We need an undervoltage release for the large moulded-case breakers our panel-builder customers use. When the control supply fails it must trip the breaker and stop it closing again. Supplies are 100-130 V, AC 50/60 Hz or DC. IEC 60947-2 applies: the breaker can be closed from 85 V up, and must trip somewhere between 70 and 45.5 V. It should ignore breaks of 15 ms but trip within 60 ms of a real loss. Control transformers are small, so 150 VA at switch-on and 6 VA afterwards. It stays energised for years, in air up to 40 °C. Plastic parts must be V-0, with nothing live in reach.

The breaker is fixed. It has a flat, earthed steel seat with a 6 mm hole, and the trip lever behind it. The lever must be left free up to 15 mm beyond the seat, then pushed past 18 mm with at least 5 N. Two slots, 2.7 x 3.5 mm and 4 mm deep, locate the unit: 37.5 mm apart, 15.35 mm above the hole's centre. The breaker's own retainer holds it down. You have 105 mm behind the seat, 45 mm of width, and 20 mm below and 33 mm above the hole's centre. Keep it under 500 g. Power comes from a terminal block 220 mm away by the wiring route: three pockets at 10.5 mm pitch, a 2.8 x 0.8 mm tab in each outer one, the middle one unused, and a ledge for a catch.

Plan on 50,000 a year at about €15 each to make. We're a breaker accessory maker. Final assembly is by hand with small presses and soldering irons, no welding or curing oven, and our toolroom won't take on moulds with more than two side slides.

**Design reasoning**

**What the brief fixes**

The lever needs a push that appears when power disappears, so a spring must do the tripping and electricity must restrain it. The tip has to rest short of 15 mm with power on and pass 18 mm without it. I take 13.5 and 20.5 mm, a stroke of 7 mm. The hard electrical case is pulling in at 85 V with a hot coil. The hard thermal case is holding for years on 6 VA.

**1. A magnet with two currents**

A plain coil on the supply is the cheapest idea. At 6 VA and 130 V it has only 6 × (85/130)² = 2.6 W at 85 V. Pull-in across 7 mm takes about 0.9² × 63 Ω = 51 W, and force follows power, so 2.6 W gives under 1 N against a 7 N spring. It loses.

A second winding switched by a contact at the end of the stroke would save power, but its drop-out voltage would drift as the copper warms. I use one winding and a small driver board. A processor watches the supply, passes 0.9 A for 80 ms, then chops down to 0.18 A. It also limits switch-on: uncontrolled, 130²/(63 + 15) = 217 VA would break the 150 VA limit. A bridge rectifier accepts AC or DC.

**2. The board above the coil**

Below the coil only 4.5 mm remains between its 31 mm flange and the 20 mm limit. Behind a 74 mm magnet, one upright board could measure about 43 x 50 mm, or 2,150 mm². Above it, a board of 85.3 x 36 mm gives 3,070 mm², with room for wide gaps at line voltage. The bought 15 Ω PTC thermistor hangs into a pocket behind the frame, where other tall parts can join it; the rest of the circuit isn't in the model yet.

**3. One bent frame for flux, seat and earth**

The slots suit 2.5 mm sheet, so a U of that steel carries two ears of 2.5 x 3.3 mm, 3.3 mm proud. Its front edges stand on the seat and earth it. Two legs of 30 x 2.5 mm give 150 mm² against the core's 133 mm². A closed steel box would add two walls of 71.5 x 35 x 2.5 mm, 98 g, and take 415 g to 513 g, over the limit, for flux area I don't need. The €15 aim also favours one stamping that does three jobs.

**4. Spring inside the moving core**

The core is 13 mm across and 38 mm long. A spring standing between the poles would need at least its solid height, 20 coils × 0.7 = 14 mm, of air gap. It therefore sits in a pocket 20 mm deep. With 0.7 mm wire, 5.3 mm mean diameter and 18 active coils, its rate is 70,000 × 0.7⁴/(8 × 5.3³ × 18) = 0.78 N/mm. Compressed 9 mm it pushes 7.1 N; compressed 16 mm, 12.5 N.

The 4 mm stainless pin clears the 6 mm hole by 1 mm all round. It is pressed 9 mm into the core until it bottoms.

**5. Enough pull, and a clean release**

3,000 turns of 0.28 mm wire at 0.9 A give 2,700 A. Across 7.1 mm that is 0.48 T, and B²A/2μ₀ over the fixed pole's 133 mm² gives 12 N. The spring's pocket takes some of that away and leakage flux adds more; I estimate about 14 N, to be tested. At 85 V AC and 105 °C the current falls to 76.5/(84 + 15) = 0.77 A, leaving about 10 N.

When held, the core's full diameter lies 8.7 mm behind the front plate's rear face. A steel sleeve pressed into that plate reaches back around it and still covers 5.3 mm of it. Holding force is estimated at 65 N.

A 0.1 mm brass shim keeps the poles apart, so that remanence can't hold the core. A thicker one would release sooner but ride through shorter breaks.

**6. Plain bearings and no rattle**

A polyamide guide in the sleeve carries the core's front, and its lip is the outer stop. A plain land in the bobbin carries the rear. A bought O-ring, squeezed from 2.5 to 2.0 mm behind the bobbin, clamps bobbin, guide and sleeve against the front plate and takes up their tolerances.

**7. Covers without screws**

Eight small arches lanced in the frame catch loops on the housing and the lower cover. The lid snaps into the housing, and its legs press the board onto eight ledges. Two leads with over 260 mm free pass through a bought strain relief bush to a three-way plug.

**Making it at 50,000 a year**

- Frame, front plate, shim, plug contacts: stamped. This asks for bend radii near one thickness and relieved notch corners.
- Cores, sleeve, pin: turned, with flat poles; the pin is ground for its press fit. The fixed core is a ductile steel, because its tail is riveted.
- Bobbin, guide, covers, lid, plug: moulded in V-0 polyamide with 0.6° general draft. No tool needs more than two slides.
- Coil terminals: headed from wire.
- Spring coiled; winding and tape wound by machine; board placed and soldered.
- Bought: O-ring, thermistor, strain relief bush.

**Order of assembly**

1. Rivet the fixed core into the frame; push on the O-ring.
2. Press the terminals into the bobbin; wind, solder and tape it. Slide it over the fixed core and drop in the shim.
3. Press the pin into the moving core, add the spring, insert both.
4. Press sleeve and guide into the front plate. Push the plate home and stake the frame over its tabs.
5. Snap on lower cover and housing.
6. Fit the board with thermistor and crimped leads soldered on; solder the terminals; snap in the bush, then the lid.
7. Click the contacts into the plug. Test pull-in, drop-out and insulation.

**Check against the brief**

- 100-130 V AC or DC: to be tested on a built board.
- Closing from 85 V: about 10 N against 7.1 N; to be tested.
- Trip between 70 and 45.5 V: set at about 58 V in the processor, whose software is still to be written; to be tested.
- Rest of IEC 60947-2: insulation, EMC and endurance are to be tested in the breaker.
- 15 ms break: estimated 18 ms hot and at worst tolerances. This is the thinnest margin; to be tested.
- 60 ms trip: estimated within 50 ms. The 7 mm flight takes about 7 ms of it (35 g, 10 N); to be tested.
- Switch-on: 130 × 0.9 = 117 VA. Holding: 130 × 0.035 = 4.6 VA. Both to be confirmed on a built board.
- Years energised at 40 °C: coil temperature to be tested, and the board's life worked out once its parts are chosen.
- V-0 plastics: met for our six mouldings; the bought bush, the coil's tape and the leads' insulation have no stated grade, so theirs is still to be confirmed. Live parts: enclosed once fitted, with plug contacts recessed 2 mm behind the fingertips' 3 x 1 mm slots; met.
- Lever: tip at 13.5 and 20.5 mm against 15 and 18 mm. With the spring a tenth weak and the plunger's 0.35 N weight against it, 7.1 × 0.9 − 0.35 = 6 N before friction, against 5 N; met. The spring keeps the tip out until the supply returns, so the breaker can't close; met.
- Slots of 2.7 x 3.5 mm, 4 mm deep: ears of 2.5 x 3.3 mm, 3.3 mm long, 37.5 mm apart and 15.35 mm up; met.
- Room: 92 mm behind the seat, 40 mm wide, 17.5 mm below and 29.3 mm above, against 105, 45, 20 and 33 mm; met.
- Mass: 415 g against 500 g; met.
- Terminal block: 10.5 mm pitch, 3 x 1 mm slots for the tabs and over 260 mm of lead for 220 mm; met. To be tested are the latch's hold on the ledge and the contacts' grip. Opened by the tab, the arms need about 2.5 mm, all the room there is, so the plug's cavity must be widened there.
- Tooling and bench limits: two slides at most, and only pressing, riveting, snapping and soldering; met.
- €15: not costed; parts, board and labour must be priced before release. The single frame, snap joints and simple moulds serve it.

One fault stays open. If the transistor sticks on, 130/78 = 1.7 A flows through bridge and shunt until the thermistor heats and throttles it, in an estimated 2 s. Meanwhile it draws 217 VA, over the limit, and can hold the breaker in on a low supply. The board needs a second transistor in series to cut it off.

design.py (build123d, millimetres) builds the pieces and their assembly, and ends with product, the parts list, where each made piece names the folder of its shop programs. Its other words: bodies: what moves as one, the first standing still; joins: how the copies of a body hold; joints: a tree, each at 0 in the pose drawn; flexible: thin and springy; stops: copies that meet at the end of a range; springs: their two ends; order: each copy with the way it comes from, and how far; show: about six seconds of the product at work; stands: false if it is held, hung or bolted down; mounted: what a wall, door or bench holds; set: formed after fitting; part_of: the larger machine; in_place: wound, tied or threaded where it sits; limbs: a latch, tab or flap that bends as part of its piece; yearly: how many are made in a year; spec: the ratings, loads, sizes and flows of such a product; tools: tool points with their payload; harnesses: wires and cables with their ends, holds and runs, cut to length.

FILE: design.py
"""Undervoltage release for a circuit breaker, 100-130 V AC/DC.

The magnet holds the trip pin in; when the supply fails, the spring throws it out.
Sizes of the magnet and its box: x from the frame's front edge, y and z from the coil's axis.
"""
from math import radians, sqrt, tan

from build123d import *


DRAFT, WALL, PLAY = 0.6, 1.2, 0.1
FLOOR_R, CORNERS = 0.4, (0.8, 0.8)
SIDES = (-1, 1)

# Frame and front plate: the legs' front edges stand on the breaker's chassis, which earths them, and the ears locate them there.
# The seat is the breaker maker's own
SHEET, BEND_R = 2.5, 2
FRAME_L, FRAME_W, FRAME_LOW, FRAME_TOP = 74, 40, -13, 17
BACK_X, INSIDE_Y = FRAME_L - SHEET, FRAME_W / 2 - SHEET
EAR_L, EAR_H, EAR_RELIEF = 3.3, 3.3, 3
PLATE_X, PLATE_LOW, PLATE_CORNER, PLATE_HOLE = 0.8, -17.5, 4.5, 17.5  # the hole is reamed for the pole sleeve
PLATE_BACK, PLATE_W, AXIS_Z = PLATE_X + SHEET, 2 * INSIDE_Y - PLAY, -PLATE_LOW
TAB_W, TAB_R, TAB_Z = 5.6, 0.6, (-5.3, 6.3)
NOTCH_W, NOTCH_RELIEF, STAKE = 5.9, 1.6, 0.6
PIP_D, PIP_H, PIP_PITCH = 4.5, 0.6, 21
LANCE_L, LANCE_H = 5, 0.9
LANCE_W = 3.8
LANCE_X, LANCE_Z = (22, 53), (-8, 12)
RIVET_HOLE = 6

# Cores, pin and spring
STROKE, SHIM = 7, 0.1
TIGHT, GUIDE_TIGHT = 0.03, 0.1  # the interference of the press fits
PIN_D, PIN_L, PIN_TIP, PIN_EDGE = 4, 30, -20.5, 0.6
NOSE_D, NOSE_X, NOSE_L, NOSE_EDGE = 11, 0.5, 4.5, 0.6
CORE_D, CORE_L, EDGE = 13, 38, 0.4
PIN_HOLE = PIN_TIP + PIN_L - NOSE_X  # the pin is pressed in until it bottoms
POLE_X = NOSE_X + CORE_L + STROKE + SHIM
POLE_L = BACK_X - POLE_X
RIVET_D, RIVET_HEAD, RIVET_H = 5.8, 8, 0.7  # riveting swells the shank to fill its hole
SPRING_D, SPRING_WIRE, SPRING_FREE, SPRING_COILS = 6, 0.7, 36, 18
SEAT_D, CORE_SEAT = 6.5, 20  # the spring's pocket
SPRING_L, SPRING_X = CORE_SEAT + STROKE, NOSE_X + CORE_L - CORE_SEAT
SLEEVE_RIM, SLEEVE_BORE, RIM_EDGE = PLATE_HOLE + TIGHT, 15.8, 0.2
SLEEVE_D, SLEEVE_L, SLEEVE_REAR = 20, 16.5, 16.2  # leads the flux from the plate to the moving core
SLEEVE_END = PLATE_X + SLEEVE_L
GUIDE_X, RECESS_D, RECESS_FLOOR, RECESS_L = PLATE_X, 15.5, 14.5, 2.9
MOUTH_L, MOUTH_R, RIB_W, RIB_H = 0.7, 2.5, 1.5, 0.8
RIBS, RIB_DRAFT = 8, 5
GUIDE_FLANGE, GUIDE_SEAT, BORE = 19, 0.8, CORE_D + 0.25

# Coil
BARREL_D, HUB_D, COIL_D, TAPE = 16, 22.6, 30, 0.2
FLANGE, FLANGE_T, ROOT_R, ROOT_H = 31, 1.5, 0.7, 1
COIL_X0, COIL_X1 = 6.3, 65.5
RING_CORD, RING_SQUEEZE = 2.5, 0.5  # the O-ring clamps bobbin, guide and sleeve against the front plate
BOBBIN_X0, BOBBIN_X1, STEP_X = PLATE_BACK + 0.6, BACK_X - RING_CORD + RING_SQUEEZE, SLEEVE_END + WALL
LAND_X0, LAND_X1 = NOSE_X + CORE_L - 2.5, POLE_X + 1  # the plain part of the bore: the core's rear bearing
KEY_Z = (-5.5, 9.5)  # the rear flange's wings fit between the frame's legs, and pass between the lances
TERMINAL_D, TERMINAL_L, TERMINAL_X, TERMINAL_Y, TERMINAL_Z = 1, 11, 67.5, 6, 12
TERMINAL_POINT, TERMINAL_HOLE, BEAD_D, BEAD_H = 0.2, 3.6, 1.6, 0.5
POST_W, POST_TOP, SLOT_Y, SLOT_W = 3.4, FLANGE / 2, 3.2, 1.6
TAIL_Z = 17.8  # the wire's ends are wrapped above flange and coil, where they can be dipped in solder
RATED_VOLTS = (100, 130)
# The processor sets the currents. Pull-in, 0.9 A for 80 ms: about 14 N against the spring's 7 N (10 N when hot, at 85 V).
# Holding: about 65 N against 12.5 N; the freewheeling current keeps the core seated through a supply break of 15 ms.
TURNS, COIL_WIRE, COIL_OHMS, HOLD_AMPS = 3000, 0.28, 63, 0.18
HOLD_WATTS, LINE_AMPS = 3.3, 0.035  # drawn from the supply while it holds

# Housing, lid, board and lower cover
BOX_X0, BOX_X1, BOX_Y, BOX_TOP, BOX_R = 3.5, 92, 19.5, 28, (0.8, 2)
HUMP_X, HUMP_Y, HUMP_H = 74.3, -10, 1.3
POCKET_X0, POCKET_X1, POCKET_Y, POCKET_LOW = 75, 91, 18, -4
WINDOW_L, WINDOW_H = 3.8, 1.4
WINDOWS = [(24.5, -1, 25), (78.5, -1, 27), (24.5, 1, 25), (78.5, 1, 25)]  # x, side, z
BOARD_T, BOARD_Z, BOARD_X0, BOARD_X1, BOARD_Y, BOARD_R = 1.6, 20, 5.1, 90.4, 18, 1
SEAM, BARB, BARB_H = 0.15, 0.45, 1.2
FRONT_SEAM, GATE_SEAM, GATE_SEAM_L = 0.45, 0.55, 17.5
LID_Y, BARB_L, BARB_TOP = BOX_Y - WALL - SEAM, WINDOW_L - 0.6, WINDOW_H / 2
LEDGE_X, LID_BOW = (9, 40, 64, 87), 0.05  # the lid springs between its barbs and the legs that press the board down
LUG_Z = 12.5  # the lugs that key the housing to frame and coil reach down to here
COVER_X0, COVER_X1, COVER_Y, COVER_LOW, COVER_FLOOR = 3.4, 73, 19, -17, -FLANGE / 2 - PLAY
COVER_SLOPE, COVER_END_SLOPE, COVER_R, COVER_EDGE = 27, 3, (1.5, 4), 1.2
COVER_RIM, WELL_D, WELL_DEEP = 1.8, 6, 0.4  # the gate lies in a well in the underside
LOOP_W, LOOP_T, LOOP_Y, LOOP_TIP = 10, 1.4, INSIDE_Y - PLAY, 4.5  # the loops that snap over the lances
LEAD_IN, LEAD_IN_L = 0.9, 2
EYE_L, EYE_H = LANCE_L + 0.2, LANCE_W + 0.5

# The PTC thermistor that hangs from the board into the pocket
PTC_D, PTC_T, PTC_OHMS, PTC_X, PTC_Y = 11, 4, 15, 86.7, 10
PTC_PITCH, PTC_WIRE, PTC_STAND, PTC_TAIL = 5, 0.8, 3, 1

# The strain relief bush in the pocket's floor
BUSH_X, BUSH_Y, BUSH_HOLE, BUSH_FLATS = 82, 8, 8, 7.3
BUSH_HEAD, BUSH_HEAD_T, BUSH_TAIL = 10, 3.5, 4
LEAD_D, LEAD_SQUEEZE, LEAD_INSIDE = 1.75, 0.35, 22

# Plug: x along the fingers from its rear face, y across the ways, z through the fingers
PITCH, FINGER_W, FINGER_T, PLUG_L, TIP_L = 10.5, 7.5, 5.6, 31.3, 2
BODY_L, BODY_T, NECK_T, BLOCK_W, BLOCK_L = 4.6, 7.4, 4.6, 6.2, 3
COLLAR_X0, COLLAR_X1, PLUG_HIGH, FOOT = 7.5, 9.4, 17, -18.6
DIMPLE_D, DIMPLE_X, DIMPLE_DEEP = 4.4, 24.4, 0.7  # blind, so that no contact is bared
MARK_D, MARK_DEEP = 1.6, 0.15  # ejector marks in the groove
LATCH_X0, LATCH_ROOT, LATCH_Y, LATCH_T = 3.6, 13, -16.4, 0.9
LATCH_END, LATCH_LEDGE, CATCH_X, CATCH_H = 14.5, 0.9, 7, 0.8
WAYS = (-PITCH, 0, PITCH)

# Receptacle for a tab 2.8 x 0.8 to IEC 61210; the plug's latch holds it on. y from its wire end, z from its floor
STRIP, STRIP_K, CONTACT_L, CONTACT_H = 0.3, 0.43, 24, 4.3
CONTACT_X = PLUG_L - TIP_L - 2 * PLAY - CONTACT_L
CHANNEL_W, CHANNEL_L, FOLD_R, KINK_R = 1.38, 19.5, 0.24, 0.45  # inside sizes
FOLD_Z, WALL_X, KINK_MID = STRIP + FOLD_R, (CHANNEL_W + STRIP) / 2, KINK_R + STRIP / 2
GRIP_L, GRIP_Z, GRIP_SHUT, GRIP_OPEN = 2, 1.35, 88, 20  # the wings round the insulation
CRIMP_Y0, CRIMP_Y1, CRIMP_MID = 3, 5.5, 0.34  # a B crimp: 0.43 mm2 of room for 0.52 mm2 of strands
NECK_Z, NECK_Y, STUB_L = 1, 6.3, 0.4
ARM_W, ARM_ROOT, ARM_L, ARM_ANGLE, FLARE_L, FLARE = 2.8, 0.4, 3, 9, 0.8, 30  # the tab opens each arm by 0.2, against 3 N
TANG_Y, TANG_Z, TANG_L, TANG_W, TANG_SLOT, TANG_RISE = 14.8, 2.4, 6.5, 1.8, 0.3, 7.3


def block(x0, x1, y0, y1, z0, z1, radii=None):
    """A moulded block, full size at z0 and drafted toward z1; radii at its front and rear corners."""
    with BuildPart() as part:
        with BuildSketch(Plane.XY.offset(z0)) as plan:
            with Locations(((x0 + x1) / 2, (y0 + y1) / 2)):
                Rectangle(x1 - x0, abs(y1 - y0))
            if radii:
                fillet(plan.vertices().group_by(Axis.X)[0], radii[0])
                fillet(plan.vertices().group_by(Axis.X)[-1], radii[1])
        extrude(amount=abs(z1 - z0), taper=DRAFT)
        if z1 < z0:
            mirror(about=Plane.XY.offset(z0), mode=Mode.REPLACE)
    return part.part


def drafted(face, height):
    """A moulded outline on the parting plane z = 0, drafted up to its height."""
    with BuildPart() as part:
        extrude(face, height)
        draft(part.faces().filter_by(Plane.XY, reverse=True), Plane.XY, DRAFT)
    return part.part


def prism(plane, points, start, end):
    """A polygon on a plane, extruded from start to end along the plane's normal."""
    with BuildPart() as part:
        with BuildSketch(plane.offset(start)):
            Polygon(*points, align=None)
        extrude(amount=end - start, dir=plane.z_dir)
    return part.part


def turned(points):
    """A profile of (x, diameter) or (x, diameter, corner radius), revolved about X."""
    with BuildPart() as part:
        with BuildSketch() as profile:
            Polygon(*[(x, d / 2) for x, d, *_ in points], align=None)
            for x, d, radius in (point for point in points if len(point) == 3):
                fillet(profile.vertices().sort_by_distance((x, d / 2, 0))[0], radius)
        revolve(axis=Axis.X)
    return part.part


def bent_strip(plane, start, width, *steps):
    """Contact strip whose middle line starts along the plane's y. A step is a length, or a (radius, angle) to the left."""
    with BuildPart() as part:
        with BuildSketch(plane):
            with BuildLine():
                at, way = Vector(start), Vector(0, 1)
                for step in steps:
                    line = JernArc(at, way, *step) if isinstance(step, tuple) else Line(at, at + way * step)
                    at, way = line @ 1, line % 1
            trace(line_width=STRIP)
        extrude(amount=width, dir=plane.z_dir)
    return part.part


def frame_side(staked):
    """One leg's outline. Staking spreads the prongs between the notches over the plate's tabs."""
    front = 0 if staked else -0.13
    with BuildSketch() as side:
        ear = FRAME_TOP - EAR_H
        Polygon((front, FRAME_LOW), (FRAME_L, FRAME_LOW), (FRAME_L, FRAME_TOP), (-EAR_L, FRAME_TOP),
                (-EAR_L, ear), (front, ear), align=None)
        fillet(side.vertices().group_by(Axis.X)[0], 0.5)
        with Locations((PLATE_X - EAR_RELIEF / 2, ear - EAR_RELIEF / 2)):
            Circle(EAR_RELIEF / 2 + PLAY, mode=Mode.SUBTRACT)
        with Locations([(0, z) for z in TAB_Z]):
            Rectangle(2 * PLATE_BACK, NOTCH_W, mode=Mode.SUBTRACT)
        with Locations([(PLATE_BACK, z + s * (NOTCH_W - NOTCH_RELIEF) / 2) for z in TAB_Z for s in SIDES]):
            Circle(NOTCH_RELIEF / 2, mode=Mode.SUBTRACT)
        if staked:
            for z, s in ((z + s * NOTCH_W / 2, s) for z in TAB_Z for s in SIDES):
                Polygon((0, z), (0.3, z - s * STAKE), (PLATE_X, z - s * STAKE), (PLATE_X, z), align=None)
    return side.sketch


def make_frame(staked=True):
    with BuildPart() as frame:
        with BuildSketch(Plane.XY.offset(FRAME_LOW)) as plan:
            Rectangle(2 * FRAME_L, FRAME_W)
            fillet(plan.vertices(), BEND_R + SHEET)
            RectangleRounded(2 * BACK_X, 2 * INSIDE_Y, BEND_R, mode=Mode.SUBTRACT)
        extrude(amount=FRAME_TOP - FRAME_LOW)
        with BuildSketch(Plane.XZ):
            add(frame_side(staked))
        extrude(amount=FRAME_W, both=True, mode=Mode.INTERSECT)
        for y, mode in ((INSIDE_Y, Mode.ADD), (FRAME_W / 2, Mode.SUBTRACT)):  # lances, arched inward
            with BuildSketch(*[Plane.XY.offset(z - LANCE_W / 2) for z in LANCE_Z]):
                for x, s in ((x, s) for x in LANCE_X for s in SIDES):
                    with BuildLine():
                        arch = SagittaArc((x - LANCE_L / 2, s * y), (x + LANCE_L / 2, s * y), -s * LANCE_H)
                        Line(arch @ 1, arch @ 0)
                    make_face()
            extrude(amount=LANCE_W, mode=mode)
        with Locations(Plane.YZ.offset(FRAME_L)):
            Hole(RIVET_HOLE / 2, SHEET)
    return frame.part


def make_front_plate():
    with BuildPart() as plate:
        with BuildSketch() as outline:
            with Locations((0, (FRAME_TOP + PLATE_LOW) / 2)):
                Rectangle(PLATE_W, FRAME_TOP - PLATE_LOW)
            chamfer(outline.vertices().group_by(Axis.Y)[0], PLATE_CORNER)
            with Locations([(0, z) for z in TAB_Z]):
                RectangleRounded(FRAME_W, TAB_W, TAB_R)
            Circle(PLATE_HOLE / 2, mode=Mode.SUBTRACT)
        extrude(amount=SHEET)
        for z, mode in ((SHEET, Mode.ADD), (0, Mode.SUBTRACT)):  # half-sheared pips
            with BuildSketch(Plane.XY.offset(z)), GridLocations(PIP_PITCH, PIP_PITCH, 2, 2):
                Circle(PIP_D / 2)
            extrude(amount=PIP_H, mode=mode)
    return plate.part


def make_pole_sleeve():
    with BuildPart() as sleeve:
        add(turned([(0, SLEEVE_BORE), (0, SLEEVE_RIM - 2 * RIM_EDGE), (2 * RIM_EDGE, SLEEVE_RIM), (SHEET, SLEEVE_RIM), (SHEET, SLEEVE_D),
                    (SLEEVE_L, SLEEVE_D), (SLEEVE_L, SLEEVE_REAR), (SHEET + EDGE, SLEEVE_REAR), (SHEET, SLEEVE_BORE)]))
        rims = sleeve.edges().filter_by(GeomType.CIRCLE).group_by(Axis.X)[-1]
        chamfer(rims.sort_by(SortBy.RADIUS)[-1], EDGE)
    return sleeve.part


def make_moving_core():
    with BuildPart() as core:
        add(turned([(0, 0), (0, NOSE_D), (NOSE_L, NOSE_D), (NOSE_L, CORE_D), (CORE_L, CORE_D), (CORE_L, 0)]))
        rims = core.edges().filter_by(GeomType.CIRCLE).sort_by(Axis.X)
        chamfer(rims[0], NOSE_EDGE)
        chamfer(rims[-1], EDGE)
        with Locations(Plane.ZY):
            Hole(PIN_D / 2, PIN_HOLE)
        with Locations(Plane.YZ.offset(CORE_L)):
            CounterSinkHole(SEAT_D / 2, SEAT_D / 2 + EDGE, CORE_SEAT, 90)
    return core.part


def make_fixed_core(riveted=True):
    back = POLE_L + SHEET
    head = [(back, RIVET_D), (back, RIVET_HEAD), (back + RIVET_H, RIVET_HEAD), (back + RIVET_H, 0)]
    tail = [(back + RIVET_H * (RIVET_HEAD / RIVET_D) ** 2, d) for d in (RIVET_D, 0)]
    with BuildPart() as core:
        add(turned([(0, 0), (0, CORE_D), (POLE_L, CORE_D), (POLE_L, RIVET_D), *(head if riveted else tail)]))
        chamfer(core.edges().filter_by(GeomType.CIRCLE).sort_by(Axis.X)[0], EDGE)
    return core.part


def make_trip_pin():
    with BuildPart() as pin:
        with BuildSketch(Plane.YZ):
            Circle((PIN_D + TIGHT) / 2)
        extrude(amount=PIN_L)
        fillet(pin.edges().sort_by(Axis.X)[0], PIN_EDGE)
        chamfer(pin.edges().sort_by(Axis.X)[-1], PIN_EDGE)
    return pin.part


def make_trip_spring():
    with BuildPart() as spring:
        with BuildSketch():
            Circle(SPRING_D / 2)
            Circle(SPRING_D / 2 - SPRING_WIRE, mode=Mode.SUBTRACT)
        extrude(amount=SPRING_L)
    return spring.part


def make_shim():
    """Keeps a gap between the poles, so that remanence can't hold the core. The bobbin centres it and the spring holds it down."""
    with BuildPart() as shim:
        with BuildSketch():
            Circle(CORE_D / 2)
        extrude(amount=SHIM)
    return shim.part


def make_coil_ring():
    with BuildPart() as ring:
        Torus((CORE_D + RING_CORD) / 2, RING_CORD / 2)
    return ring.part


def make_front_guide():
    """The core's front bearing, pressed into the pole sleeve on a seat at each end. Its ribbed lip is the outer stop."""
    lip, flange, eye = NOSE_X + NOSE_L - GUIDE_X, SLEEVE_END - GUIDE_X, NOSE_D + 0.4
    front, rear = SLEEVE_BORE + GUIDE_TIGHT, SLEEVE_REAR + GUIDE_TIGHT
    with BuildPart() as guide:
        add(turned([(0, RECESS_D), (0, front), (GUIDE_SEAT, front), (flange - GUIDE_SEAT, rear), (flange, rear), (flange, GUIDE_FLANGE),
                    (flange + WALL, GUIDE_FLANGE), (flange + WALL, BORE + 0.25), (lip, BORE - 0.05), (lip, eye),
                    (RECESS_L, eye), (RECESS_L, RECESS_FLOOR), (MOUTH_L, RECESS_FLOOR + PLAY, MOUTH_R)]))
        with BuildSketch(Plane.ZY.offset(-RECESS_L)):
            with PolarLocations(0, RIBS):
                Rectangle(RECESS_FLOOR / 2 + PLAY, RIB_W, align=(Align.MIN, Align.CENTER))
            Circle(eye / 2, mode=Mode.SUBTRACT)
        extrude(amount=RIB_H, taper=RIB_DRAFT)
    return guide.part


def bobbin_bore():
    """Sits on the pole sleeve at the front; drafted from both ends to the land that guides the core."""
    return turned([(BOBBIN_X0, 0), (BOBBIN_X0, SLEEVE_D + 0.4), (STEP_X, SLEEVE_D + PLAY, 0.5), (STEP_X, BORE + 0.4),
                   (LAND_X0, BORE), (LAND_X1, BORE), (BOBBIN_X1, BORE + 0.45), (BOBBIN_X1, 0)])


def flange_root(x, d, way):
    """The barrel's profile where it blends into the flange face at x, which looks along way."""
    return [(x - way * 0.2, d + 2 * ROOT_H), (x + way * 0.2, d, ROOT_R)][::way]


def make_bobbin():
    half, post, step = FLANGE / 2, POST_W / 2, STEP_X + WALL
    seat_x, seat_d = COIL_X1 + FLANGE_T - 2 * PLAY, CORE_D + 2 * RING_CORD
    with BuildPart() as bobbin:
        for x, s in ((x, s) for x in (COIL_X0 - FLANGE_T, COIL_X1) for s in SIDES):
            add(block(x, x + FLANGE_T, -half, half, 0, s * half))
        add([block(COIL_X1, COIL_X1 + FLANGE_T, PLAY - INSIDE_Y, INSIDE_Y - PLAY, 0, z) for z in KEY_Z])
        for y in (-SLOT_Y, SLOT_Y):  # wire slots down to the barrel keep the start of the winding off its layers
            add(block(COIL_X1 - 1, BOBBIN_X1, y - SLOT_W / 2, y + SLOT_W / 2, half, 0), mode=Mode.SUBTRACT)
        add(turned([(BOBBIN_X0, 0), (BOBBIN_X0, HUB_D), *flange_root(COIL_X0 - FLANGE_T, HUB_D, -1), *flange_root(COIL_X0, HUB_D, 1),
                    (step, HUB_D, WALL), (step, BARREL_D, ROOT_R), *flange_root(COIL_X1, BARREL_D, -1), (seat_x, seat_d),
                    (BOBBIN_X1, seat_d), (BOBBIN_X1, 0)]))
        for y in (-TERMINAL_Y, TERMINAL_Y):
            add(block(TERMINAL_X - post, TERMINAL_X + post, y - post, y + post, 0, POST_TOP))
            with Locations((TERMINAL_X, y, POST_TOP)):
                Hole((TERMINAL_D - 0.01) / 2, POST_TOP - TERMINAL_Z)
        add(bobbin_bore(), mode=Mode.SUBTRACT)
    return bobbin.part


def make_winding():
    step, slot_x, skein = STEP_X + WALL, COIL_X1 + 0.9, 0.3
    with BuildPart() as winding:
        add(turned([(COIL_X0, HUB_D, 1), (step, HUB_D, WALL), (step, BARREL_D, ROOT_R), (COIL_X1, BARREL_D, 1),
                    (COIL_X1, COIL_D), (COIL_X0, COIL_D)]))
        for s, radius in ((1, BARREL_D / 2 + ROOT_H + 0.4), (-1, COIL_D / 2 - 0.5)):  # the skeined start and end rise in the flange's slots
            y, z = s * SLOT_Y, sqrt(radius ** 2 - SLOT_Y ** 2)
            with BuildLine():
                FilletPolyline((COIL_X1, y, z), (slot_x, y, z), (slot_x, y, POST_TOP), (TERMINAL_X, s * TERMINAL_Y, TAIL_Z), radius=2 * skein)
            with BuildSketch(Plane.YZ.offset(COIL_X1)), Locations((y, z)):
                Circle(skein)
            sweep()
        with Locations([(TERMINAL_X, s * TERMINAL_Y, TAIL_Z) for s in SIDES]):  # wrapped round the terminals
            Cylinder(TERMINAL_D / 2 + 2 * skein, 2)
            Cylinder(TERMINAL_D / 2 + 0.02, 2, mode=Mode.SUBTRACT)
    return winding.part


def make_coil_wrap():
    with BuildPart() as wrap:
        with BuildSketch(Plane.YZ):
            Circle(COIL_D / 2 + TAPE)
            Circle(COIL_D / 2, mode=Mode.SUBTRACT)
        extrude(amount=COIL_X1 - COIL_X0)
    return wrap.part


def make_coil_terminal():
    with BuildPart() as terminal:
        with BuildSketch():
            Circle(TERMINAL_D / 2)
        extrude(amount=TERMINAL_L)
        chamfer(terminal.edges().filter_by(GeomType.CIRCLE), TERMINAL_POINT)
        with BuildSketch(Plane.XY.offset(POST_TOP - TERMINAL_Z)):  # seats on the post, above the knurled foot
            Circle(BEAD_D / 2)
        extrude(amount=BEAD_H)
    return terminal.part


def loop_eyes(z, side):
    """One side's windows for the lances at z. The edge that catches is a flat wedge, which takes up the play."""
    way = 1 if z < 0 else -1
    catch, inner, crest, outer = z + way * LANCE_W / 2, LOOP_Y - LOOP_T, INSIDE_Y - LANCE_H, FRAME_W
    eye = [(inner, 0), (crest, 0), (LOOP_Y, PLAY), (outer, PLAY), (outer, -EYE_H), (inner, -EYE_H)]
    return [prism(Plane.YZ, [(side * y, catch + way * h) for y, h in eye], x - EYE_L / 2, x + EYE_L / 2) for x in LANCE_X]


def snap_loops(root, z):
    """Four loops that reach from root past the lances at z; each has a lead-in."""
    way = 1 if z > root else -1
    tip = z + way * LOOP_TIP
    with BuildPart() as loops:
        for s in SIDES:
            add([block(x - LOOP_W / 2, x + LOOP_W / 2, s * (LOOP_Y - LOOP_T), s * LOOP_Y, root, tip) for x in LANCE_X])
            lead_in = [(s * LOOP_Y, tip - way * LEAD_IN_L), (s * LOOP_Y, tip), (s * (LOOP_Y - LEAD_IN), tip)]
            add([prism(Plane.YZ, lead_in, 0, FRAME_L), *loop_eyes(z, s)], mode=Mode.SUBTRACT)
    return loops.part


def rounded_floor(body, radius=FLOOR_R):
    return body.fillet(radius, body.edges().group_by(Axis.Z)[0])


def tray(end_inset, side_inset, floor, radii):
    """The lower cover's body: it slopes in from under the frame down to the floor."""
    with BuildPart() as part:
        for drop in (0, FRAME_LOW - floor):
            end, side = end_inset + drop * tan(radians(COVER_END_SLOPE)), side_inset + drop * tan(radians(COVER_SLOPE))
            with BuildSketch(Plane.XY.offset(FRAME_LOW - drop)) as plan:
                with Locations(((COVER_X0 + COVER_X1) / 2, 0)):
                    Rectangle(COVER_X1 - COVER_X0 - 2 * end, 2 * (COVER_Y - side))
                fillet(plan.vertices().group_by(Axis.X)[0], radii[0])
                fillet(plan.vertices().group_by(Axis.X)[-1], radii[1])
        loft()
    return part.part


def cover_room():
    return rounded_floor(tray(WALL, COVER_RIM, COVER_FLOOR, [max(r - WALL, 0.6) for r in COVER_R]))


def make_lower_cover():
    with BuildPart() as cover:
        add(rounded_floor(tray(0, 0, COVER_LOW, COVER_R), COVER_EDGE))
        add(cover_room(), mode=Mode.SUBTRACT)
        add(snap_loops(COVER_FLOOR, LANCE_Z[0]))
        with Locations(((COVER_X0 + COVER_X1) / 2, 0, COVER_LOW + WELL_DEEP / 2)):
            Cone(WELL_D / 2, WELL_D / 2 - 3 * WELL_DEEP, WELL_DEEP, mode=Mode.SUBTRACT)
    return cover.part


def box_plan(inset, z0, z1):
    """The housing's plan, inset all round."""
    radii = [max(r - inset, 0.6) for r in BOX_R]
    return block(BOX_X0 + inset, BOX_X1 - inset, inset - BOX_Y, BOX_Y - inset, z0, z1, radii)


def hump(inset):
    """The raised rear corner of housing and lid."""
    top = BOX_TOP + HUMP_H
    ramp = [(HUMP_X, BOX_TOP), (BOX_X1, BOX_TOP), (BOX_X1, top), (HUMP_X + 1, top)]
    return box_plan(inset, BOX_TOP, top) & prism(Plane.XZ, ramp, -HUMP_Y, BOX_Y)


def housing_room():
    pocket = block(POCKET_X0 + WALL, POCKET_X1 - WALL, WALL - POCKET_Y, POCKET_Y - WALL, FRAME_TOP + WALL, POCKET_LOW + WALL, CORNERS)
    return rounded_floor(box_plan(WALL, BOX_TOP + HUMP_H, FRAME_TOP + WALL)) + rounded_floor(pocket)


def housing_lugs():
    """A wall and two ribs straddle the frame's back; the ribs run on as cheeks beside the bobbin's posts."""
    cheek, front, rear, lead_in = TERMINAL_Y + POST_W / 2, BACK_X - PLAY / 2, FRAME_L + PLAY / 2, LUG_Z + LEAD_IN_L
    with BuildPart() as lugs:
        add(block(front - LOOP_T, BACK_X, -2 * cheek + WALL, 2 * cheek - WALL, FRAME_TOP, LUG_Z))
        add([block(TERMINAL_X, POCKET_X0 + WALL / 2, s * cheek, s * (cheek + WALL), FRAME_TOP, LUG_Z) for s in SIDES])
        slot = [(front, FRAME_TOP), (rear, FRAME_TOP), (rear, lead_in), (rear + 0.7, LUG_Z), (front - 0.7, LUG_Z), (front, lead_in)]
        add(prism(Plane.XZ, slot, -BOX_Y, BOX_Y), mode=Mode.SUBTRACT)
        funnel = [(-cheek, lead_in), (cheek, lead_in), (cheek + 0.6, LUG_Z), (-cheek - 0.6, LUG_Z)]
        add(prism(Plane.YZ, funnel, TERMINAL_X, front - LOOP_T), mode=Mode.SUBTRACT)
    return lugs.part


def bush_hole():
    """Round with two flats, so that the bush can't turn."""
    with BuildPart() as hole:
        with BuildSketch(Plane.XY.offset(POCKET_LOW)), Locations((BUSH_X, BUSH_Y)):
            Circle(BUSH_HOLE / 2)
            Rectangle(BUSH_FLATS, BUSH_HOLE, mode=Mode.INTERSECT)
        extrude(amount=WALL)
    return hole.part


def make_housing():
    with BuildPart() as housing:
        add(box_plan(0, BOX_TOP, FRAME_TOP))
        add(hump(0))
        add(block(POCKET_X0, POCKET_X1, -POCKET_Y, POCKET_Y, FRAME_TOP, POCKET_LOW, CORNERS))
        blend = [(POCKET_X1 - 1, FRAME_TOP), (POCKET_X1 - 1, FRAME_TOP - 4), (BOX_X1 - 0.2, FRAME_TOP)]
        add(prism(Plane.XZ, blend, -POCKET_Y, POCKET_Y) & block(POCKET_X0, BOX_X1 - 0.3, -POCKET_Y, POCKET_Y, FRAME_TOP, POCKET_LOW, CORNERS))
        add(housing_room(), mode=Mode.SUBTRACT)
        add(snap_loops(FRAME_TOP, LANCE_Z[1]))
        add(housing_lugs())
        for x, s in ((x, s) for x in LEDGE_X for s in SIDES):  # the board lies on these
            add(block(x - 0.5, x + 0.5, s * (BOARD_Y - 1.1), s * (BOX_Y - 1), FRAME_TOP + WALL, BOARD_Z))
        with Locations([(x, s * BOX_Y, z) for x, s, z in WINDOWS]):
            Box(WINDOW_L, 3 * WALL, WINDOW_H, mode=Mode.SUBTRACT)
        with Locations([(TERMINAL_X, s * TERMINAL_Y, FRAME_TOP + WALL) for s in SIDES]):
            Hole(TERMINAL_HOLE / 2, WALL)
        add(bush_hole(), mode=Mode.SUBTRACT)
    return housing.part


def make_lead_bush():
    """Two hinged halves, which the hole holds shut: their ridges squeeze both leads. The head seats on z = 0."""
    shank, panel, foot = BUSH_HOLE / 2 - PLAY, WALL + PLAY, (Align.CENTER, Align.CENTER, Align.MIN)
    with BuildPart() as bush:
        Cylinder(shank, panel, align=foot)
        with Locations((0, 0, panel)):  # snaps behind the floor
            Cone(shank + 0.6, shank - 0.6, BUSH_TAIL - panel, align=foot)
        Box(BUSH_FLATS - 2 * PLAY, BUSH_HEAD, BUSH_TAIL, align=foot, mode=Mode.INTERSECT)
        with Locations((0, 0, -BUSH_HEAD_T)):
            Cylinder(BUSH_HEAD / 2, BUSH_HEAD_T, align=foot)
        fillet(bush.edges().sort_by(Axis.Z)[0], 0.8)
        with BuildSketch(Plane.XY.offset(-BUSH_HEAD_T), Plane.XY.offset(panel)):
            SlotOverall(2 * LEAD_D + PLAY, LEAD_D + PLAY, rotation=90)
        extrude(amount=BUSH_HEAD_T, mode=Mode.SUBTRACT)
        Box(LEAD_D - LEAD_SQUEEZE, 2 * LEAD_D - LEAD_SQUEEZE, panel, align=foot, mode=Mode.SUBTRACT)
    return bush.part


def lid_hollow():
    under = BOX_TOP - WALL
    return block(HUMP_X + 2, BOX_X1 - 2.5, 2.5 - BOX_Y, HUMP_Y - WALL, under, under + HUMP_H)


def make_lid():
    edge, under = LID_Y, BOX_TOP - WALL
    with BuildPart() as lid:
        add(block(BOX_X0 + WALL + FRONT_SEAM, BOX_X1 - WALL - SEAM, -edge, edge, under, BOX_TOP, [BOX_R[1] - WALL - SEAM] * 2))
        add(hump(WALL + SEAM + 0.02))
        add(lid_hollow(), mode=Mode.SUBTRACT)
        for x, s in ((x, s) for x in LEDGE_X for s in SIDES):  # legs hold the board down
            add(block(x - 2.5, x + 2.5, s * (edge - 1), s * edge, under, BOARD_Z + BOARD_T - LID_BOW))
        for x, s, z in WINDOWS:
            root, tip, top = s * (edge - 0.3), s * (edge + SEAM + BARB), z + BARB_TOP
            add(block(x - 2.5, x + 2.5, s * (edge - 1), s * edge, under, top - BARB_H - 1))
            barb = [(root, top - BARB_H), (s * edge, top - BARB_H), (tip, top - 0.2), (tip, top), (root, top)]
            add(prism(Plane.YZ, barb, x - BARB_L / 2, x + BARB_L / 2))
        with Locations((BOX_X1 - WALL, 10.5, BOX_TOP)):  # pry recess
            Box(3, 5, 0.6, mode=Mode.SUBTRACT)
        with Locations((BOX_X0 + WALL, 0, BOX_TOP)):  # the seam is wider at the front, where it clears the gate's vestige
            Box(2 * GATE_SEAM, GATE_SEAM_L, 3 * WALL, mode=Mode.SUBTRACT)
    return lid.part


def make_driver_board():
    with BuildPart() as board:
        with BuildSketch():
            with Locations(((BOARD_X0 + BOARD_X1) / 2, 0)):
                RectangleRounded(BOARD_X1 - BOARD_X0, 2 * BOARD_Y, BOARD_R)
            with Locations([(TERMINAL_X, s * TERMINAL_Y) for s in SIDES]):
                Circle(TERMINAL_D / 2 + PLAY, mode=Mode.SUBTRACT)
            with Locations([(PTC_X, PTC_Y + s * PTC_PITCH / 2) for s in SIDES]):
                Circle(PTC_WIRE / 2 + PLAY, mode=Mode.SUBTRACT)
        extrude(amount=BOARD_T)
    return board.part


def make_thermistor():
    """A coated disc on two clipped legs; the board's underside is z = 0."""
    drop = PTC_STAND + PTC_D / 2
    with BuildPart() as thermistor:
        with BuildSketch(Plane.YZ), Locations((0, -drop)):
            Circle(PTC_D / 2)
        extrude(amount=PTC_T / 2, both=True)
        fillet(thermistor.edges().filter_by(GeomType.CIRCLE), 1.2)
        with BuildSketch(Plane.XY.offset(-drop)), GridLocations(0, PTC_PITCH, 1, 2):
            Circle(PTC_WIRE / 2)
        extrude(amount=drop + BOARD_T + PTC_TAIL)
    return thermistor.part


def plug_cores():
    """The hollows that open to the plug's rear: contact cavities with their tab slots, and coring."""
    with BuildPart() as cores:  # drawn standing on the rear face
        for y in WAYS:
            add([block(y - 2.5, y + 2.5, -2.6, 2.6, 0, 3.4),
                 block(y - 2.45, y + 2.45, -1.25, 1.25, 3.4, CONTACT_X + CHANNEL_L + PLAY),  # guides and stops the contact's channel
                 block(y - 1.8, y + 1.8, -1.5, 1.5, 3.4, PLUG_L - TIP_L),  # room for its arms to open
                 block(y - 1.5, y + 1.5, -0.5, 0.5, PLUG_L - TIP_L, PLUG_L)])
        add([block(y - 1.4, y + 1.4, -1.3, 1.3, BLOCK_L - 1, 8.2) for y in (-PITCH / 2, PITCH / 2)])
        add([block(y - 1.4, y + 1.4, -2.6, 2.6, 0, 1.9) for y in (PITCH + 3.4, FOOT + 3.2)])
    return Plane.YZ * cores.part


def tang_windows():
    """Each contact's tang springs into one of these, in the plug's back."""
    x = CONTACT_X + TANG_Y
    return [block(x - TANG_L - 0.15, x - 1, y - 1, y + 1.5, -FINGER_T / 2, -0.6) for y in WAYS]


def make_plug_body():
    low, half, t = -PITCH - FINGER_W / 2, FINGER_W / 2, FINGER_T / 2
    with BuildSketch() as rear:  # the wire entries with the foot, the collar, and the latch on its ledge
        Polygon((0, low), (0.8, FOOT), (2.8, FOOT), (2.8, low - 1), (BODY_L, low), (BODY_L, -low), (3.4, -low),
                (3.4, PLUG_HIGH), (0, PLUG_HIGH), align=None)
        fillet(rear.vertices().group_by(Axis.Y)[-1].sort_by(Axis.X)[0], 1.2)
        with Locations([(0, s * PITCH / 2) for s in SIDES]):
            Rectangle(2 * BLOCK_L, PITCH - BLOCK_W, mode=Mode.SUBTRACT)
        Polygon((COLLAR_X0, low), (COLLAR_X1, low), (COLLAR_X1, PLUG_HIGH), (COLLAR_X0, PLUG_HIGH), align=None)
        back, ledge = LATCH_Y - LATCH_T, low + LATCH_LEDGE
        Polygon((LATCH_X0, LATCH_Y), (LATCH_X0, back), (CATCH_X, back), (CATCH_X, back - CATCH_H), (CATCH_X + 1, back - CATCH_H),
                (11.2, back), (LATCH_END, low - 1), (LATCH_END, ledge), (BLOCK_L, ledge), (BLOCK_L, low), (LATCH_ROOT, low),
                (LATCH_ROOT, low - 0.8), (10.8, LATCH_Y), align=None)
    with BuildSketch() as front:  # the fingers
        for y in WAYS:
            ease = 0.8 if y < 0 else 0  # the lowest finger tapers toward its tip
            Polygon((COLLAR_X1 - 1, y - half), (24, y - half), (PLUG_L - TIP_L, y - half + ease), (PLUG_L, y - 2.2),
                    (PLUG_L, y + 2.2), (PLUG_L - TIP_L, y + half), (COLLAR_X1 - 1, y + half), align=None)
        Polygon((COLLAR_X1 - 1, -low), (COLLAR_X1 + 1.5, -low), (COLLAR_X1 - 0.3, PLUG_HIGH - 0.3), align=None)  # gusset
    with BuildSketch() as neck, Locations(((BODY_L + COLLAR_X0) / 2, 0)):  # the groove behind the collar
        Rectangle(COLLAR_X0 - BODY_L + 1, -2 * low)
    with BuildPart() as plug:
        for outline, thickness in ((rear, BODY_T), (neck, NECK_T), (front, FINGER_T)):
            add([drafted(face, thickness / 2) for face in outline.faces()])
        mirror(about=Plane.XY)
        for s in SIDES:
            bevel = [(PLUG_L - TIP_L, s * t), (PLUG_L, s * t), (PLUG_L, s * (t - 1))]
            add(prism(Plane.XZ, bevel, low, -low), mode=Mode.SUBTRACT)
        with Locations([(DIMPLE_X, y, t) for y in WAYS]):
            Hole(DIMPLE_D / 2, DIMPLE_DEEP)
        with Locations((12, -PITCH, t)):
            Hole(1.5, 0.4)
        with Locations([((BODY_L + COLLAR_X0) / 2, y, NECK_T / 2) for y in WAYS]):
            Hole(MARK_D / 2, MARK_DEEP)
        add(plug_cores(), mode=Mode.SUBTRACT)
        add(tang_windows(), mode=Mode.SUBTRACT)
    return plug.part


def contact_wall(grip_z, crimp_z):
    """The upper edge of the channel's walls as (y, z), with the wings at these heights."""
    return [(0, grip_z), (GRIP_L, grip_z), (GRIP_L, NECK_Z), (CRIMP_Y0, NECK_Z), (CRIMP_Y0, crimp_z), (CRIMP_Y1, crimp_z),
            (CRIMP_Y1, NECK_Z), (NECK_Y, NECK_Z), (NECK_Y + 0.7, CONTACT_H), (CHANNEL_L, CONTACT_H)]


def make_plug_contact(crimped=True):
    """One channel from the crimps to the two spring arms that grip the tab; a tang stands out of one wall."""
    with BuildPart() as contact:
        add(bent_strip(Plane.XZ, (-WALL_X, -CONTACT_H), -CHANNEL_L, CONTACT_H - FOLD_Z, (FOLD_R + STRIP / 2, -90),
                       CHANNEL_W / 2 - FOLD_R), rotation=(0, 180, 0))
        add(prism(Plane.YZ, [(0, 0), *contact_wall(GRIP_Z, FOLD_Z), (CHANNEL_L, 0)], 0, CHANNEL_W), mode=Mode.INTERSECT)
        grip = [(WALL_X, GRIP_SHUT)] if crimped else [(KINK_MID, -GRIP_OPEN), radians(GRIP_SHUT) * WALL_X - radians(GRIP_OPEN) * KINK_MID]
        add(bent_strip(Plane.XZ, (WALL_X, GRIP_Z), -GRIP_L, *grip))
        crimp = (CRIMP_MID, 180) if crimped else radians(180) * CRIMP_MID
        add(bent_strip(Plane.XZ.offset(-CRIMP_Y1), (WALL_X, FOLD_Z), CRIMP_Y1 - CRIMP_Y0, crimp))
        add(bent_strip(Plane.XY.offset((CONTACT_H - ARM_W) / 2), (WALL_X, CHANNEL_L), ARM_W,
                       ARM_ROOT, (KINK_MID, ARM_ANGLE), ARM_L, (KINK_MID, -ARM_ANGLE - FLARE), FLARE_L))
        mirror(about=Plane.YZ)
        Box(CHANNEL_W - 2 * FOLD_R, STUB_L, STRIP, align=(Align.CENTER, Align.MAX, Align.MIN))  # what is left of the carrier's tie
        with Locations((-WALL_X, TANG_Y - TANG_L / 2, TANG_Z)):  # a slot round the tang lets it spring freely
            Box(2 * STRIP, TANG_L + 2 * TANG_SLOT, TANG_W + 2 * TANG_SLOT, mode=Mode.SUBTRACT)
        add(bent_strip(Plane.XY.offset(TANG_Z - TANG_W / 2), (WALL_X, -TANG_Y - TANG_SLOT), TANG_W,
                       TANG_SLOT, (KINK_MID, -TANG_RISE), TANG_L - radians(TANG_RISE) * KINK_MID), rotation=(0, 0, 180))
    return contact.part


FRONT, BEHIND, ABOVE, BELOW = (-1, 0, 0), (1, 0, 0), (0, 0, 1), (0, 0, -1)
UNIT = Pos(0, 0, AXIS_Z)
PLUG = Pos(37.6, 8.6, AXIS_Z + BOX_TOP - FOOT - 0.06) * Rot(0, 0, -9) * Rot(0, -2.5, 0) * Rot(90, 0, 0)
PLUG_OUT = tuple(-Plane(PLUG).x_dir)
LEAD_LOOPS = {
    "red": [(81, 7, 3), (77, -1, -1), (69, -14, -1), (43, -37, 1), (9, -53, 2), (-19, -56, 7), (-34, -47, 13), (-39, -31, 29),
            (-34, -13, 43), (-20, 2, 51), (3, 10, 53.5), (29, 9.7, 52.6)],
    "green": [(81.5, 4, 3.5), (78.5, -3, 0), (73, -12, -1), (59, -31, 1), (29, -58, 1), (4, -61, 1), (-12, -43, 2), (-18, -11, 9),
              (-20, 11, 23), (-19, 19, 43), (-12, 18, 57), (8, 13.5, 66.5), (19, 11.6, 70.8), (30, 9.8, 73)],
}


def lead(colour, net, pad, contact, side):
    """One supply lead: it comes with its contact crimped on, is soldered in the board and gripped by the bush, with slack between."""
    bush = (BUSH_X, BUSH_Y - side * LEAD_D / 2, AXIS_Z + POCKET_LOW)
    crimp = (PLUG * Pos(CONTACT_X, side * PITCH - CONTACT_H / 2 + STRIP + LEAD_D / 2, 0)).position
    loop = Spline(*LEAD_LOOPS[colour])
    points = loop.positions([k / 32 for k in range(33)])
    length = round((points[0] - bush).length + loop.length + (crimp - points[-1]).length)
    return {
        "name": f"{colour.title()} lead", "after": "Driver board-1",
        "ends": {"board": {"board": "Driver board-1", "ref": pad, "out": BELOW},
                 "plug": {"on": "Plug body-1", "drawn": contact, "by": "crimp", "at": crimp, "out": PLUG_OUT, "fitted_in_place": True}},
        "holds": {"bush": {"by": "Lead bush-1", "at": bush, "along": BELOW, "after": "Lead bush-1"}},
        "runs": [["board", LEAD_INSIDE, "bush", length, *points, "plug"]],
        "wires": [[net, "board.1", "plug.1", f"AWG20 {colour}", LINE_AMPS]],
    }

if __name__ == "__main__":
    terminal, contact = make_coil_terminal(), make_plug_contact()
    assembly = Compound(children=[
        UNIT * make_frame(),  # Frame-1
        UNIT * Pos(PLATE_BACK, 0, 0) * Rot(90, -90, 0) * make_front_plate(),  # Front plate-1
        UNIT * Pos(PLATE_X, 0, 0) * make_pole_sleeve(),  # Pole sleeve-1
        UNIT * Pos(GUIDE_X, 0, 0) * make_front_guide(),  # Front guide-1
        UNIT * Pos(POLE_X, 0, 0) * make_fixed_core(),  # Fixed core-1
        UNIT * Pos(POLE_X, 0, 0) * Rot(0, -90, 0) * make_shim(),  # Shim-1
        UNIT * Pos(NOSE_X, 0, 0) * make_moving_core(),  # Moving core-1
        UNIT * Pos(PIN_TIP, 0, 0) * make_trip_pin(),  # Trip pin-1
        UNIT * Pos(SPRING_X, 0, 0) * Rot(0, 90, 0) * make_trip_spring(),  # Trip spring-1
        UNIT * Pos((BOBBIN_X1 + BACK_X) / 2, 0, 0) * Rot(0, 90, 0) * make_coil_ring(),  # Coil ring-1
        UNIT * make_bobbin(),  # Bobbin-1
        UNIT * make_winding(),  # Winding-1
        UNIT * Pos(COIL_X0, 0, 0) * make_coil_wrap(),  # Coil wrap-1
        *[UNIT * Pos(TERMINAL_X, s * TERMINAL_Y, TERMINAL_Z) * terminal for s in SIDES],  # Coil terminal
        UNIT * make_lower_cover(),  # Lower cover-1
        UNIT * make_housing(),  # Housing-1
        UNIT * Pos(0, 0, BOARD_Z) * make_driver_board(),  # Driver board-1
        UNIT * Pos(PTC_X, PTC_Y, BOARD_Z) * make_thermistor(),  # Thermistor-1
        UNIT * Pos(BUSH_X, BUSH_Y, POCKET_LOW) * make_lead_bush(),  # Lead bush-1
        UNIT * make_lid(),  # Lid-1
        PLUG * make_plug_body(),  # Plug body-1
        *[PLUG * Pos(CONTACT_X, s * PITCH - CONTACT_H / 2, 0) * Rot(-90, 0, -90) * contact for s in SIDES],  # Plug contact
    ])

YELLOW_ZINC, CREAM = "#c3bd92 zinc steel", "#ddd3bf plastic"
TERMINALS, CONTACTS = ["Coil terminal-1", "Coil terminal-2"], ["Plug contact-1", "Plug contact-2"]
product = {
    "name": "Undervoltage release, 100-130 V AC/DC",
    "yearly": 50000,
    "pieces": {
        "Frame": {"folder": "frame", "material": "steel DC01", "finish": YELLOW_ZINC, "set": True},
        "Front plate": {"folder": "front_plate", "material": "steel DC01", "finish": YELLOW_ZINC},
        "Pole sleeve": {"folder": "pole_sleeve", "material": "free-cutting steel 11SMnPb30", "finish": "zinc steel"},
        "Front guide": {"folder": "front_guide", "material": "PA6 V0", "finish": "black plastic"},
        "Fixed core": {"folder": "fixed_core", "material": "cold-heading steel C10C", "finish": "zinc steel", "set": True},
        "Shim": {"folder": "shim", "material": "brass C260", "finish": "brass"},
        "Moving core": {"folder": "moving_core", "material": "free-cutting steel 11SMnPb30", "finish": "#808186 nickel"},
        "Trip pin": {"folder": "trip_pin", "material": "stainless steel 304", "finish": "polished stainless steel"},
        # Hard-drawn spring wire
        "Trip spring": {"folder": "trip_spring", "material": "stainless steel 304", "finish": "stainless steel"},
        "Coil ring": {"bought": f"ORING {CORE_D}x{RING_CORD}", "material": "rubber EPDM", "finish": "black rubber"},
        "Bobbin": {"folder": "bobbin", "material": "PA6-GF30 V0", "finish": "black plastic"},
        "Winding": {"folder": "winding", "material": "copper winding", "finish": "copper"},
        "Coil wrap": {"folder": "coil_wrap", "material": "insulation winding", "finish": "yellow plastic"},  # polyester tape
        "Coil terminal": {"folder": "coil_terminal", "material": "brass C260", "finish": "tin"},
        "Lower cover": {"folder": "lower_cover", "material": "PA6 V0", "finish": CREAM},
        "Housing": {"folder": "housing", "material": "PA6 V0", "finish": CREAM},
        "Driver board": {"folder": "driver_board", "material": "FR4", "finish": "green plastic"},
        "Thermistor": {"bought": f"PTC overcurrent thermistor {PTC_OHMS} ohm 265 V, holds 140 mA, trips at 280 mA, disc {PTC_D}",
                       "material": "ceramic", "finish": "grey plastic", "grams": 1.6},
        "Lead bush": {"bought": "strain relief bushing, hole 8 x 7.3, twin lead 3.5 x 1.75", "material": "PA6", "finish": "black plastic",
                      "grams": 0.45},
        "Lid": {"folder": "lid", "material": "PA6 V0", "finish": CREAM},
        "Plug body": {"folder": "plug_body", "material": "PA6 V0", "finish": "black plastic"},
        "Plug contact": {"folder": "plug_contact", "material": "brass C260", "finish": "tin", "flexible": True, "set": True},
    },
    "bodies": {"frame": [], "plunger": ["Moving core-1", "Trip pin-1"]},
    "joins": [
        ["Fixed core-1", "Frame-1", "stake"],
        ["Frame-1", "Front plate-1", "stake"],
        ["Trip pin-1", "Moving core-1", "press"],
        ["Pole sleeve-1", "Front plate-1", "press"],
        ["Front guide-1", "Pole sleeve-1", "press"],
        ["Winding-1", "Bobbin-1", "linked"],
        ["Coil wrap-1", "Winding-1", "glue"],  # the tape's own adhesive
        *[[terminal, other, how] for terminal in TERMINALS
          for other, how in (("Bobbin-1", "press"), ("Winding-1", "solder"), ("Driver board-1", "solder"))],
        ["Thermistor-1", "Driver board-1", "solder"],
        ["Lower cover-1", "Frame-1", "snap"],
        ["Housing-1", "Frame-1", "snap"],
        ["Lid-1", "Housing-1", "snap"],
        ["Lead bush-1", "Housing-1", "snap"],
        *[[contact, "Plug body-1", "snap"] for contact in CONTACTS],
    ],
    # The plunger is round and can also turn, to no effect
    "joints": [{"name": "pull", "type": "slide", "on": "frame", "moves": "plunger", "at": [NOSE_X, 0, AXIS_Z], "axis": [1, 0, 0],
                "range": [0, STROKE]}],
    "stops": [{"joint": "pull", "at": 0, "between": ["Moving core-1", "Front guide-1"]},
              {"joint": "pull", "at": STROKE, "between": ["Moving core-1", "Shim-1"]}],
    "springs": [{"copy": "Trip spring-1", "from": ["plunger", [SPRING_X, 0, AXIS_Z]], "to": ["frame", [SPRING_X + SPRING_L, 0, AXIS_Z]]}],
    "limbs": [{"name": "latch", "of": "Plug body-1", "box": [[LATCH_X0 - 0.2, FOOT, -FINGER_T], [LATCH_ROOT - 0.2, LATCH_Y + 1.6, FINGER_T]],
               "at": (PLUG * Pos(LATCH_ROOT - 0.2, LATCH_Y + 0.6, 0)).position, "axis": -Plane(PLUG).z_dir, "range": [0, 10]}],
    # L and N stand for the two poles of an AC or DC supply, either way round; green is no earth
    "harnesses": [lead("red", "L", "J1", CONTACTS[0], -1), lead("green", "N", "J2", CONTACTS[1], 1)],
    "order": [
        {"put": ["Frame-1"]},
        {"put": ["Fixed core-1"], "from": FRONT, "travel": 80},
        {"put": ["Coil ring-1"], "from": FRONT, "travel": 80},
        {"group": "coil", "steps": [
            {"put": ["Bobbin-1"]},
            {"put": TERMINALS, "from": ABOVE, "travel": 12},
            {"put": ["Winding-1"], "in_place": "wound"},
            {"put": ["Coil wrap-1"], "in_place": "wound"}]},
        {"put": ["@coil"], "from": FRONT, "travel": 80},
        {"put": ["Shim-1"], "from": FRONT, "travel": 55},
        {"group": "plunger", "steps": [
            {"put": ["Moving core-1"]},
            {"put": ["Trip pin-1"], "from": FRONT, "travel": 12},
            {"put": ["Trip spring-1"], "from": BEHIND, "travel": 25}]},
        {"put": ["@plunger"], "from": FRONT, "travel": 52},
        {"group": "front", "steps": [
            {"put": ["Front plate-1"]},
            {"put": ["Pole sleeve-1"], "from": BEHIND, "travel": 6},
            {"put": ["Front guide-1"], "from": BEHIND, "travel": 20}]},
        {"put": ["@front"], "from": FRONT, "travel": 42},
        {"put": ["Lower cover-1"], "from": BELOW, "travel": 16},
        {"put": ["Housing-1"], "from": ABOVE, "travel": 30},
        {"group": "driver", "steps": [  # thermistor and leads are soldered to it on the bench
            {"put": ["Driver board-1"]},
            {"put": ["Thermistor-1"], "from": BELOW, "travel": 25}]},
        {"put": ["@driver"], "from": ABOVE, "travel": 30},
        {"put": ["Lead bush-1"], "from": BELOW, "travel": 8},
        {"put": ["Lid-1"], "from": ABOVE, "travel": 12},
        # The contacts, already on their leads, have passed through the bush's hole
        {"group": "plug", "steps": [{"put": ["Plug body-1"]}, {"put": CONTACTS, "from": PLUG_OUT, "travel": 32}]},
        {"put": ["@plug"], "from": ABOVE, "travel": 10},
    ],
    "show": [
        {"move": {"pull": STROKE}, "seconds": 0.8}, {"move": {"pull": STROKE}, "seconds": 1.4},
        {"move": {"pull": 0}, "seconds": 0.3}, {"move": {"pull": 0}, "seconds": 0.6}] * 2,
    "stands": False, "mounted": ["Frame-1", "Front plate-1"], "part_of": "circuit breaker",
    "spec": {
        # The top of the rated range; it also runs on 60 Hz and DC
        "volts": max(RATED_VOLTS), "hz": 50, "amps": LINE_AMPS, "watts": HOLD_WATTS, "watts_lost": HOLD_WATTS, "cooling": "AN", "grams": 415,
        "mates": [["Front plate-1", "breaker's release seat"], ["Plug body-1", "breaker's auxiliary terminal block"]],
        # The breaker's own retainer and cover hold the unit
        "swap": {"pull": [1, 0, 0], "grip": "Housing-1", "release": "breaker's retainer", "live": False, "tools": True},
    },
}
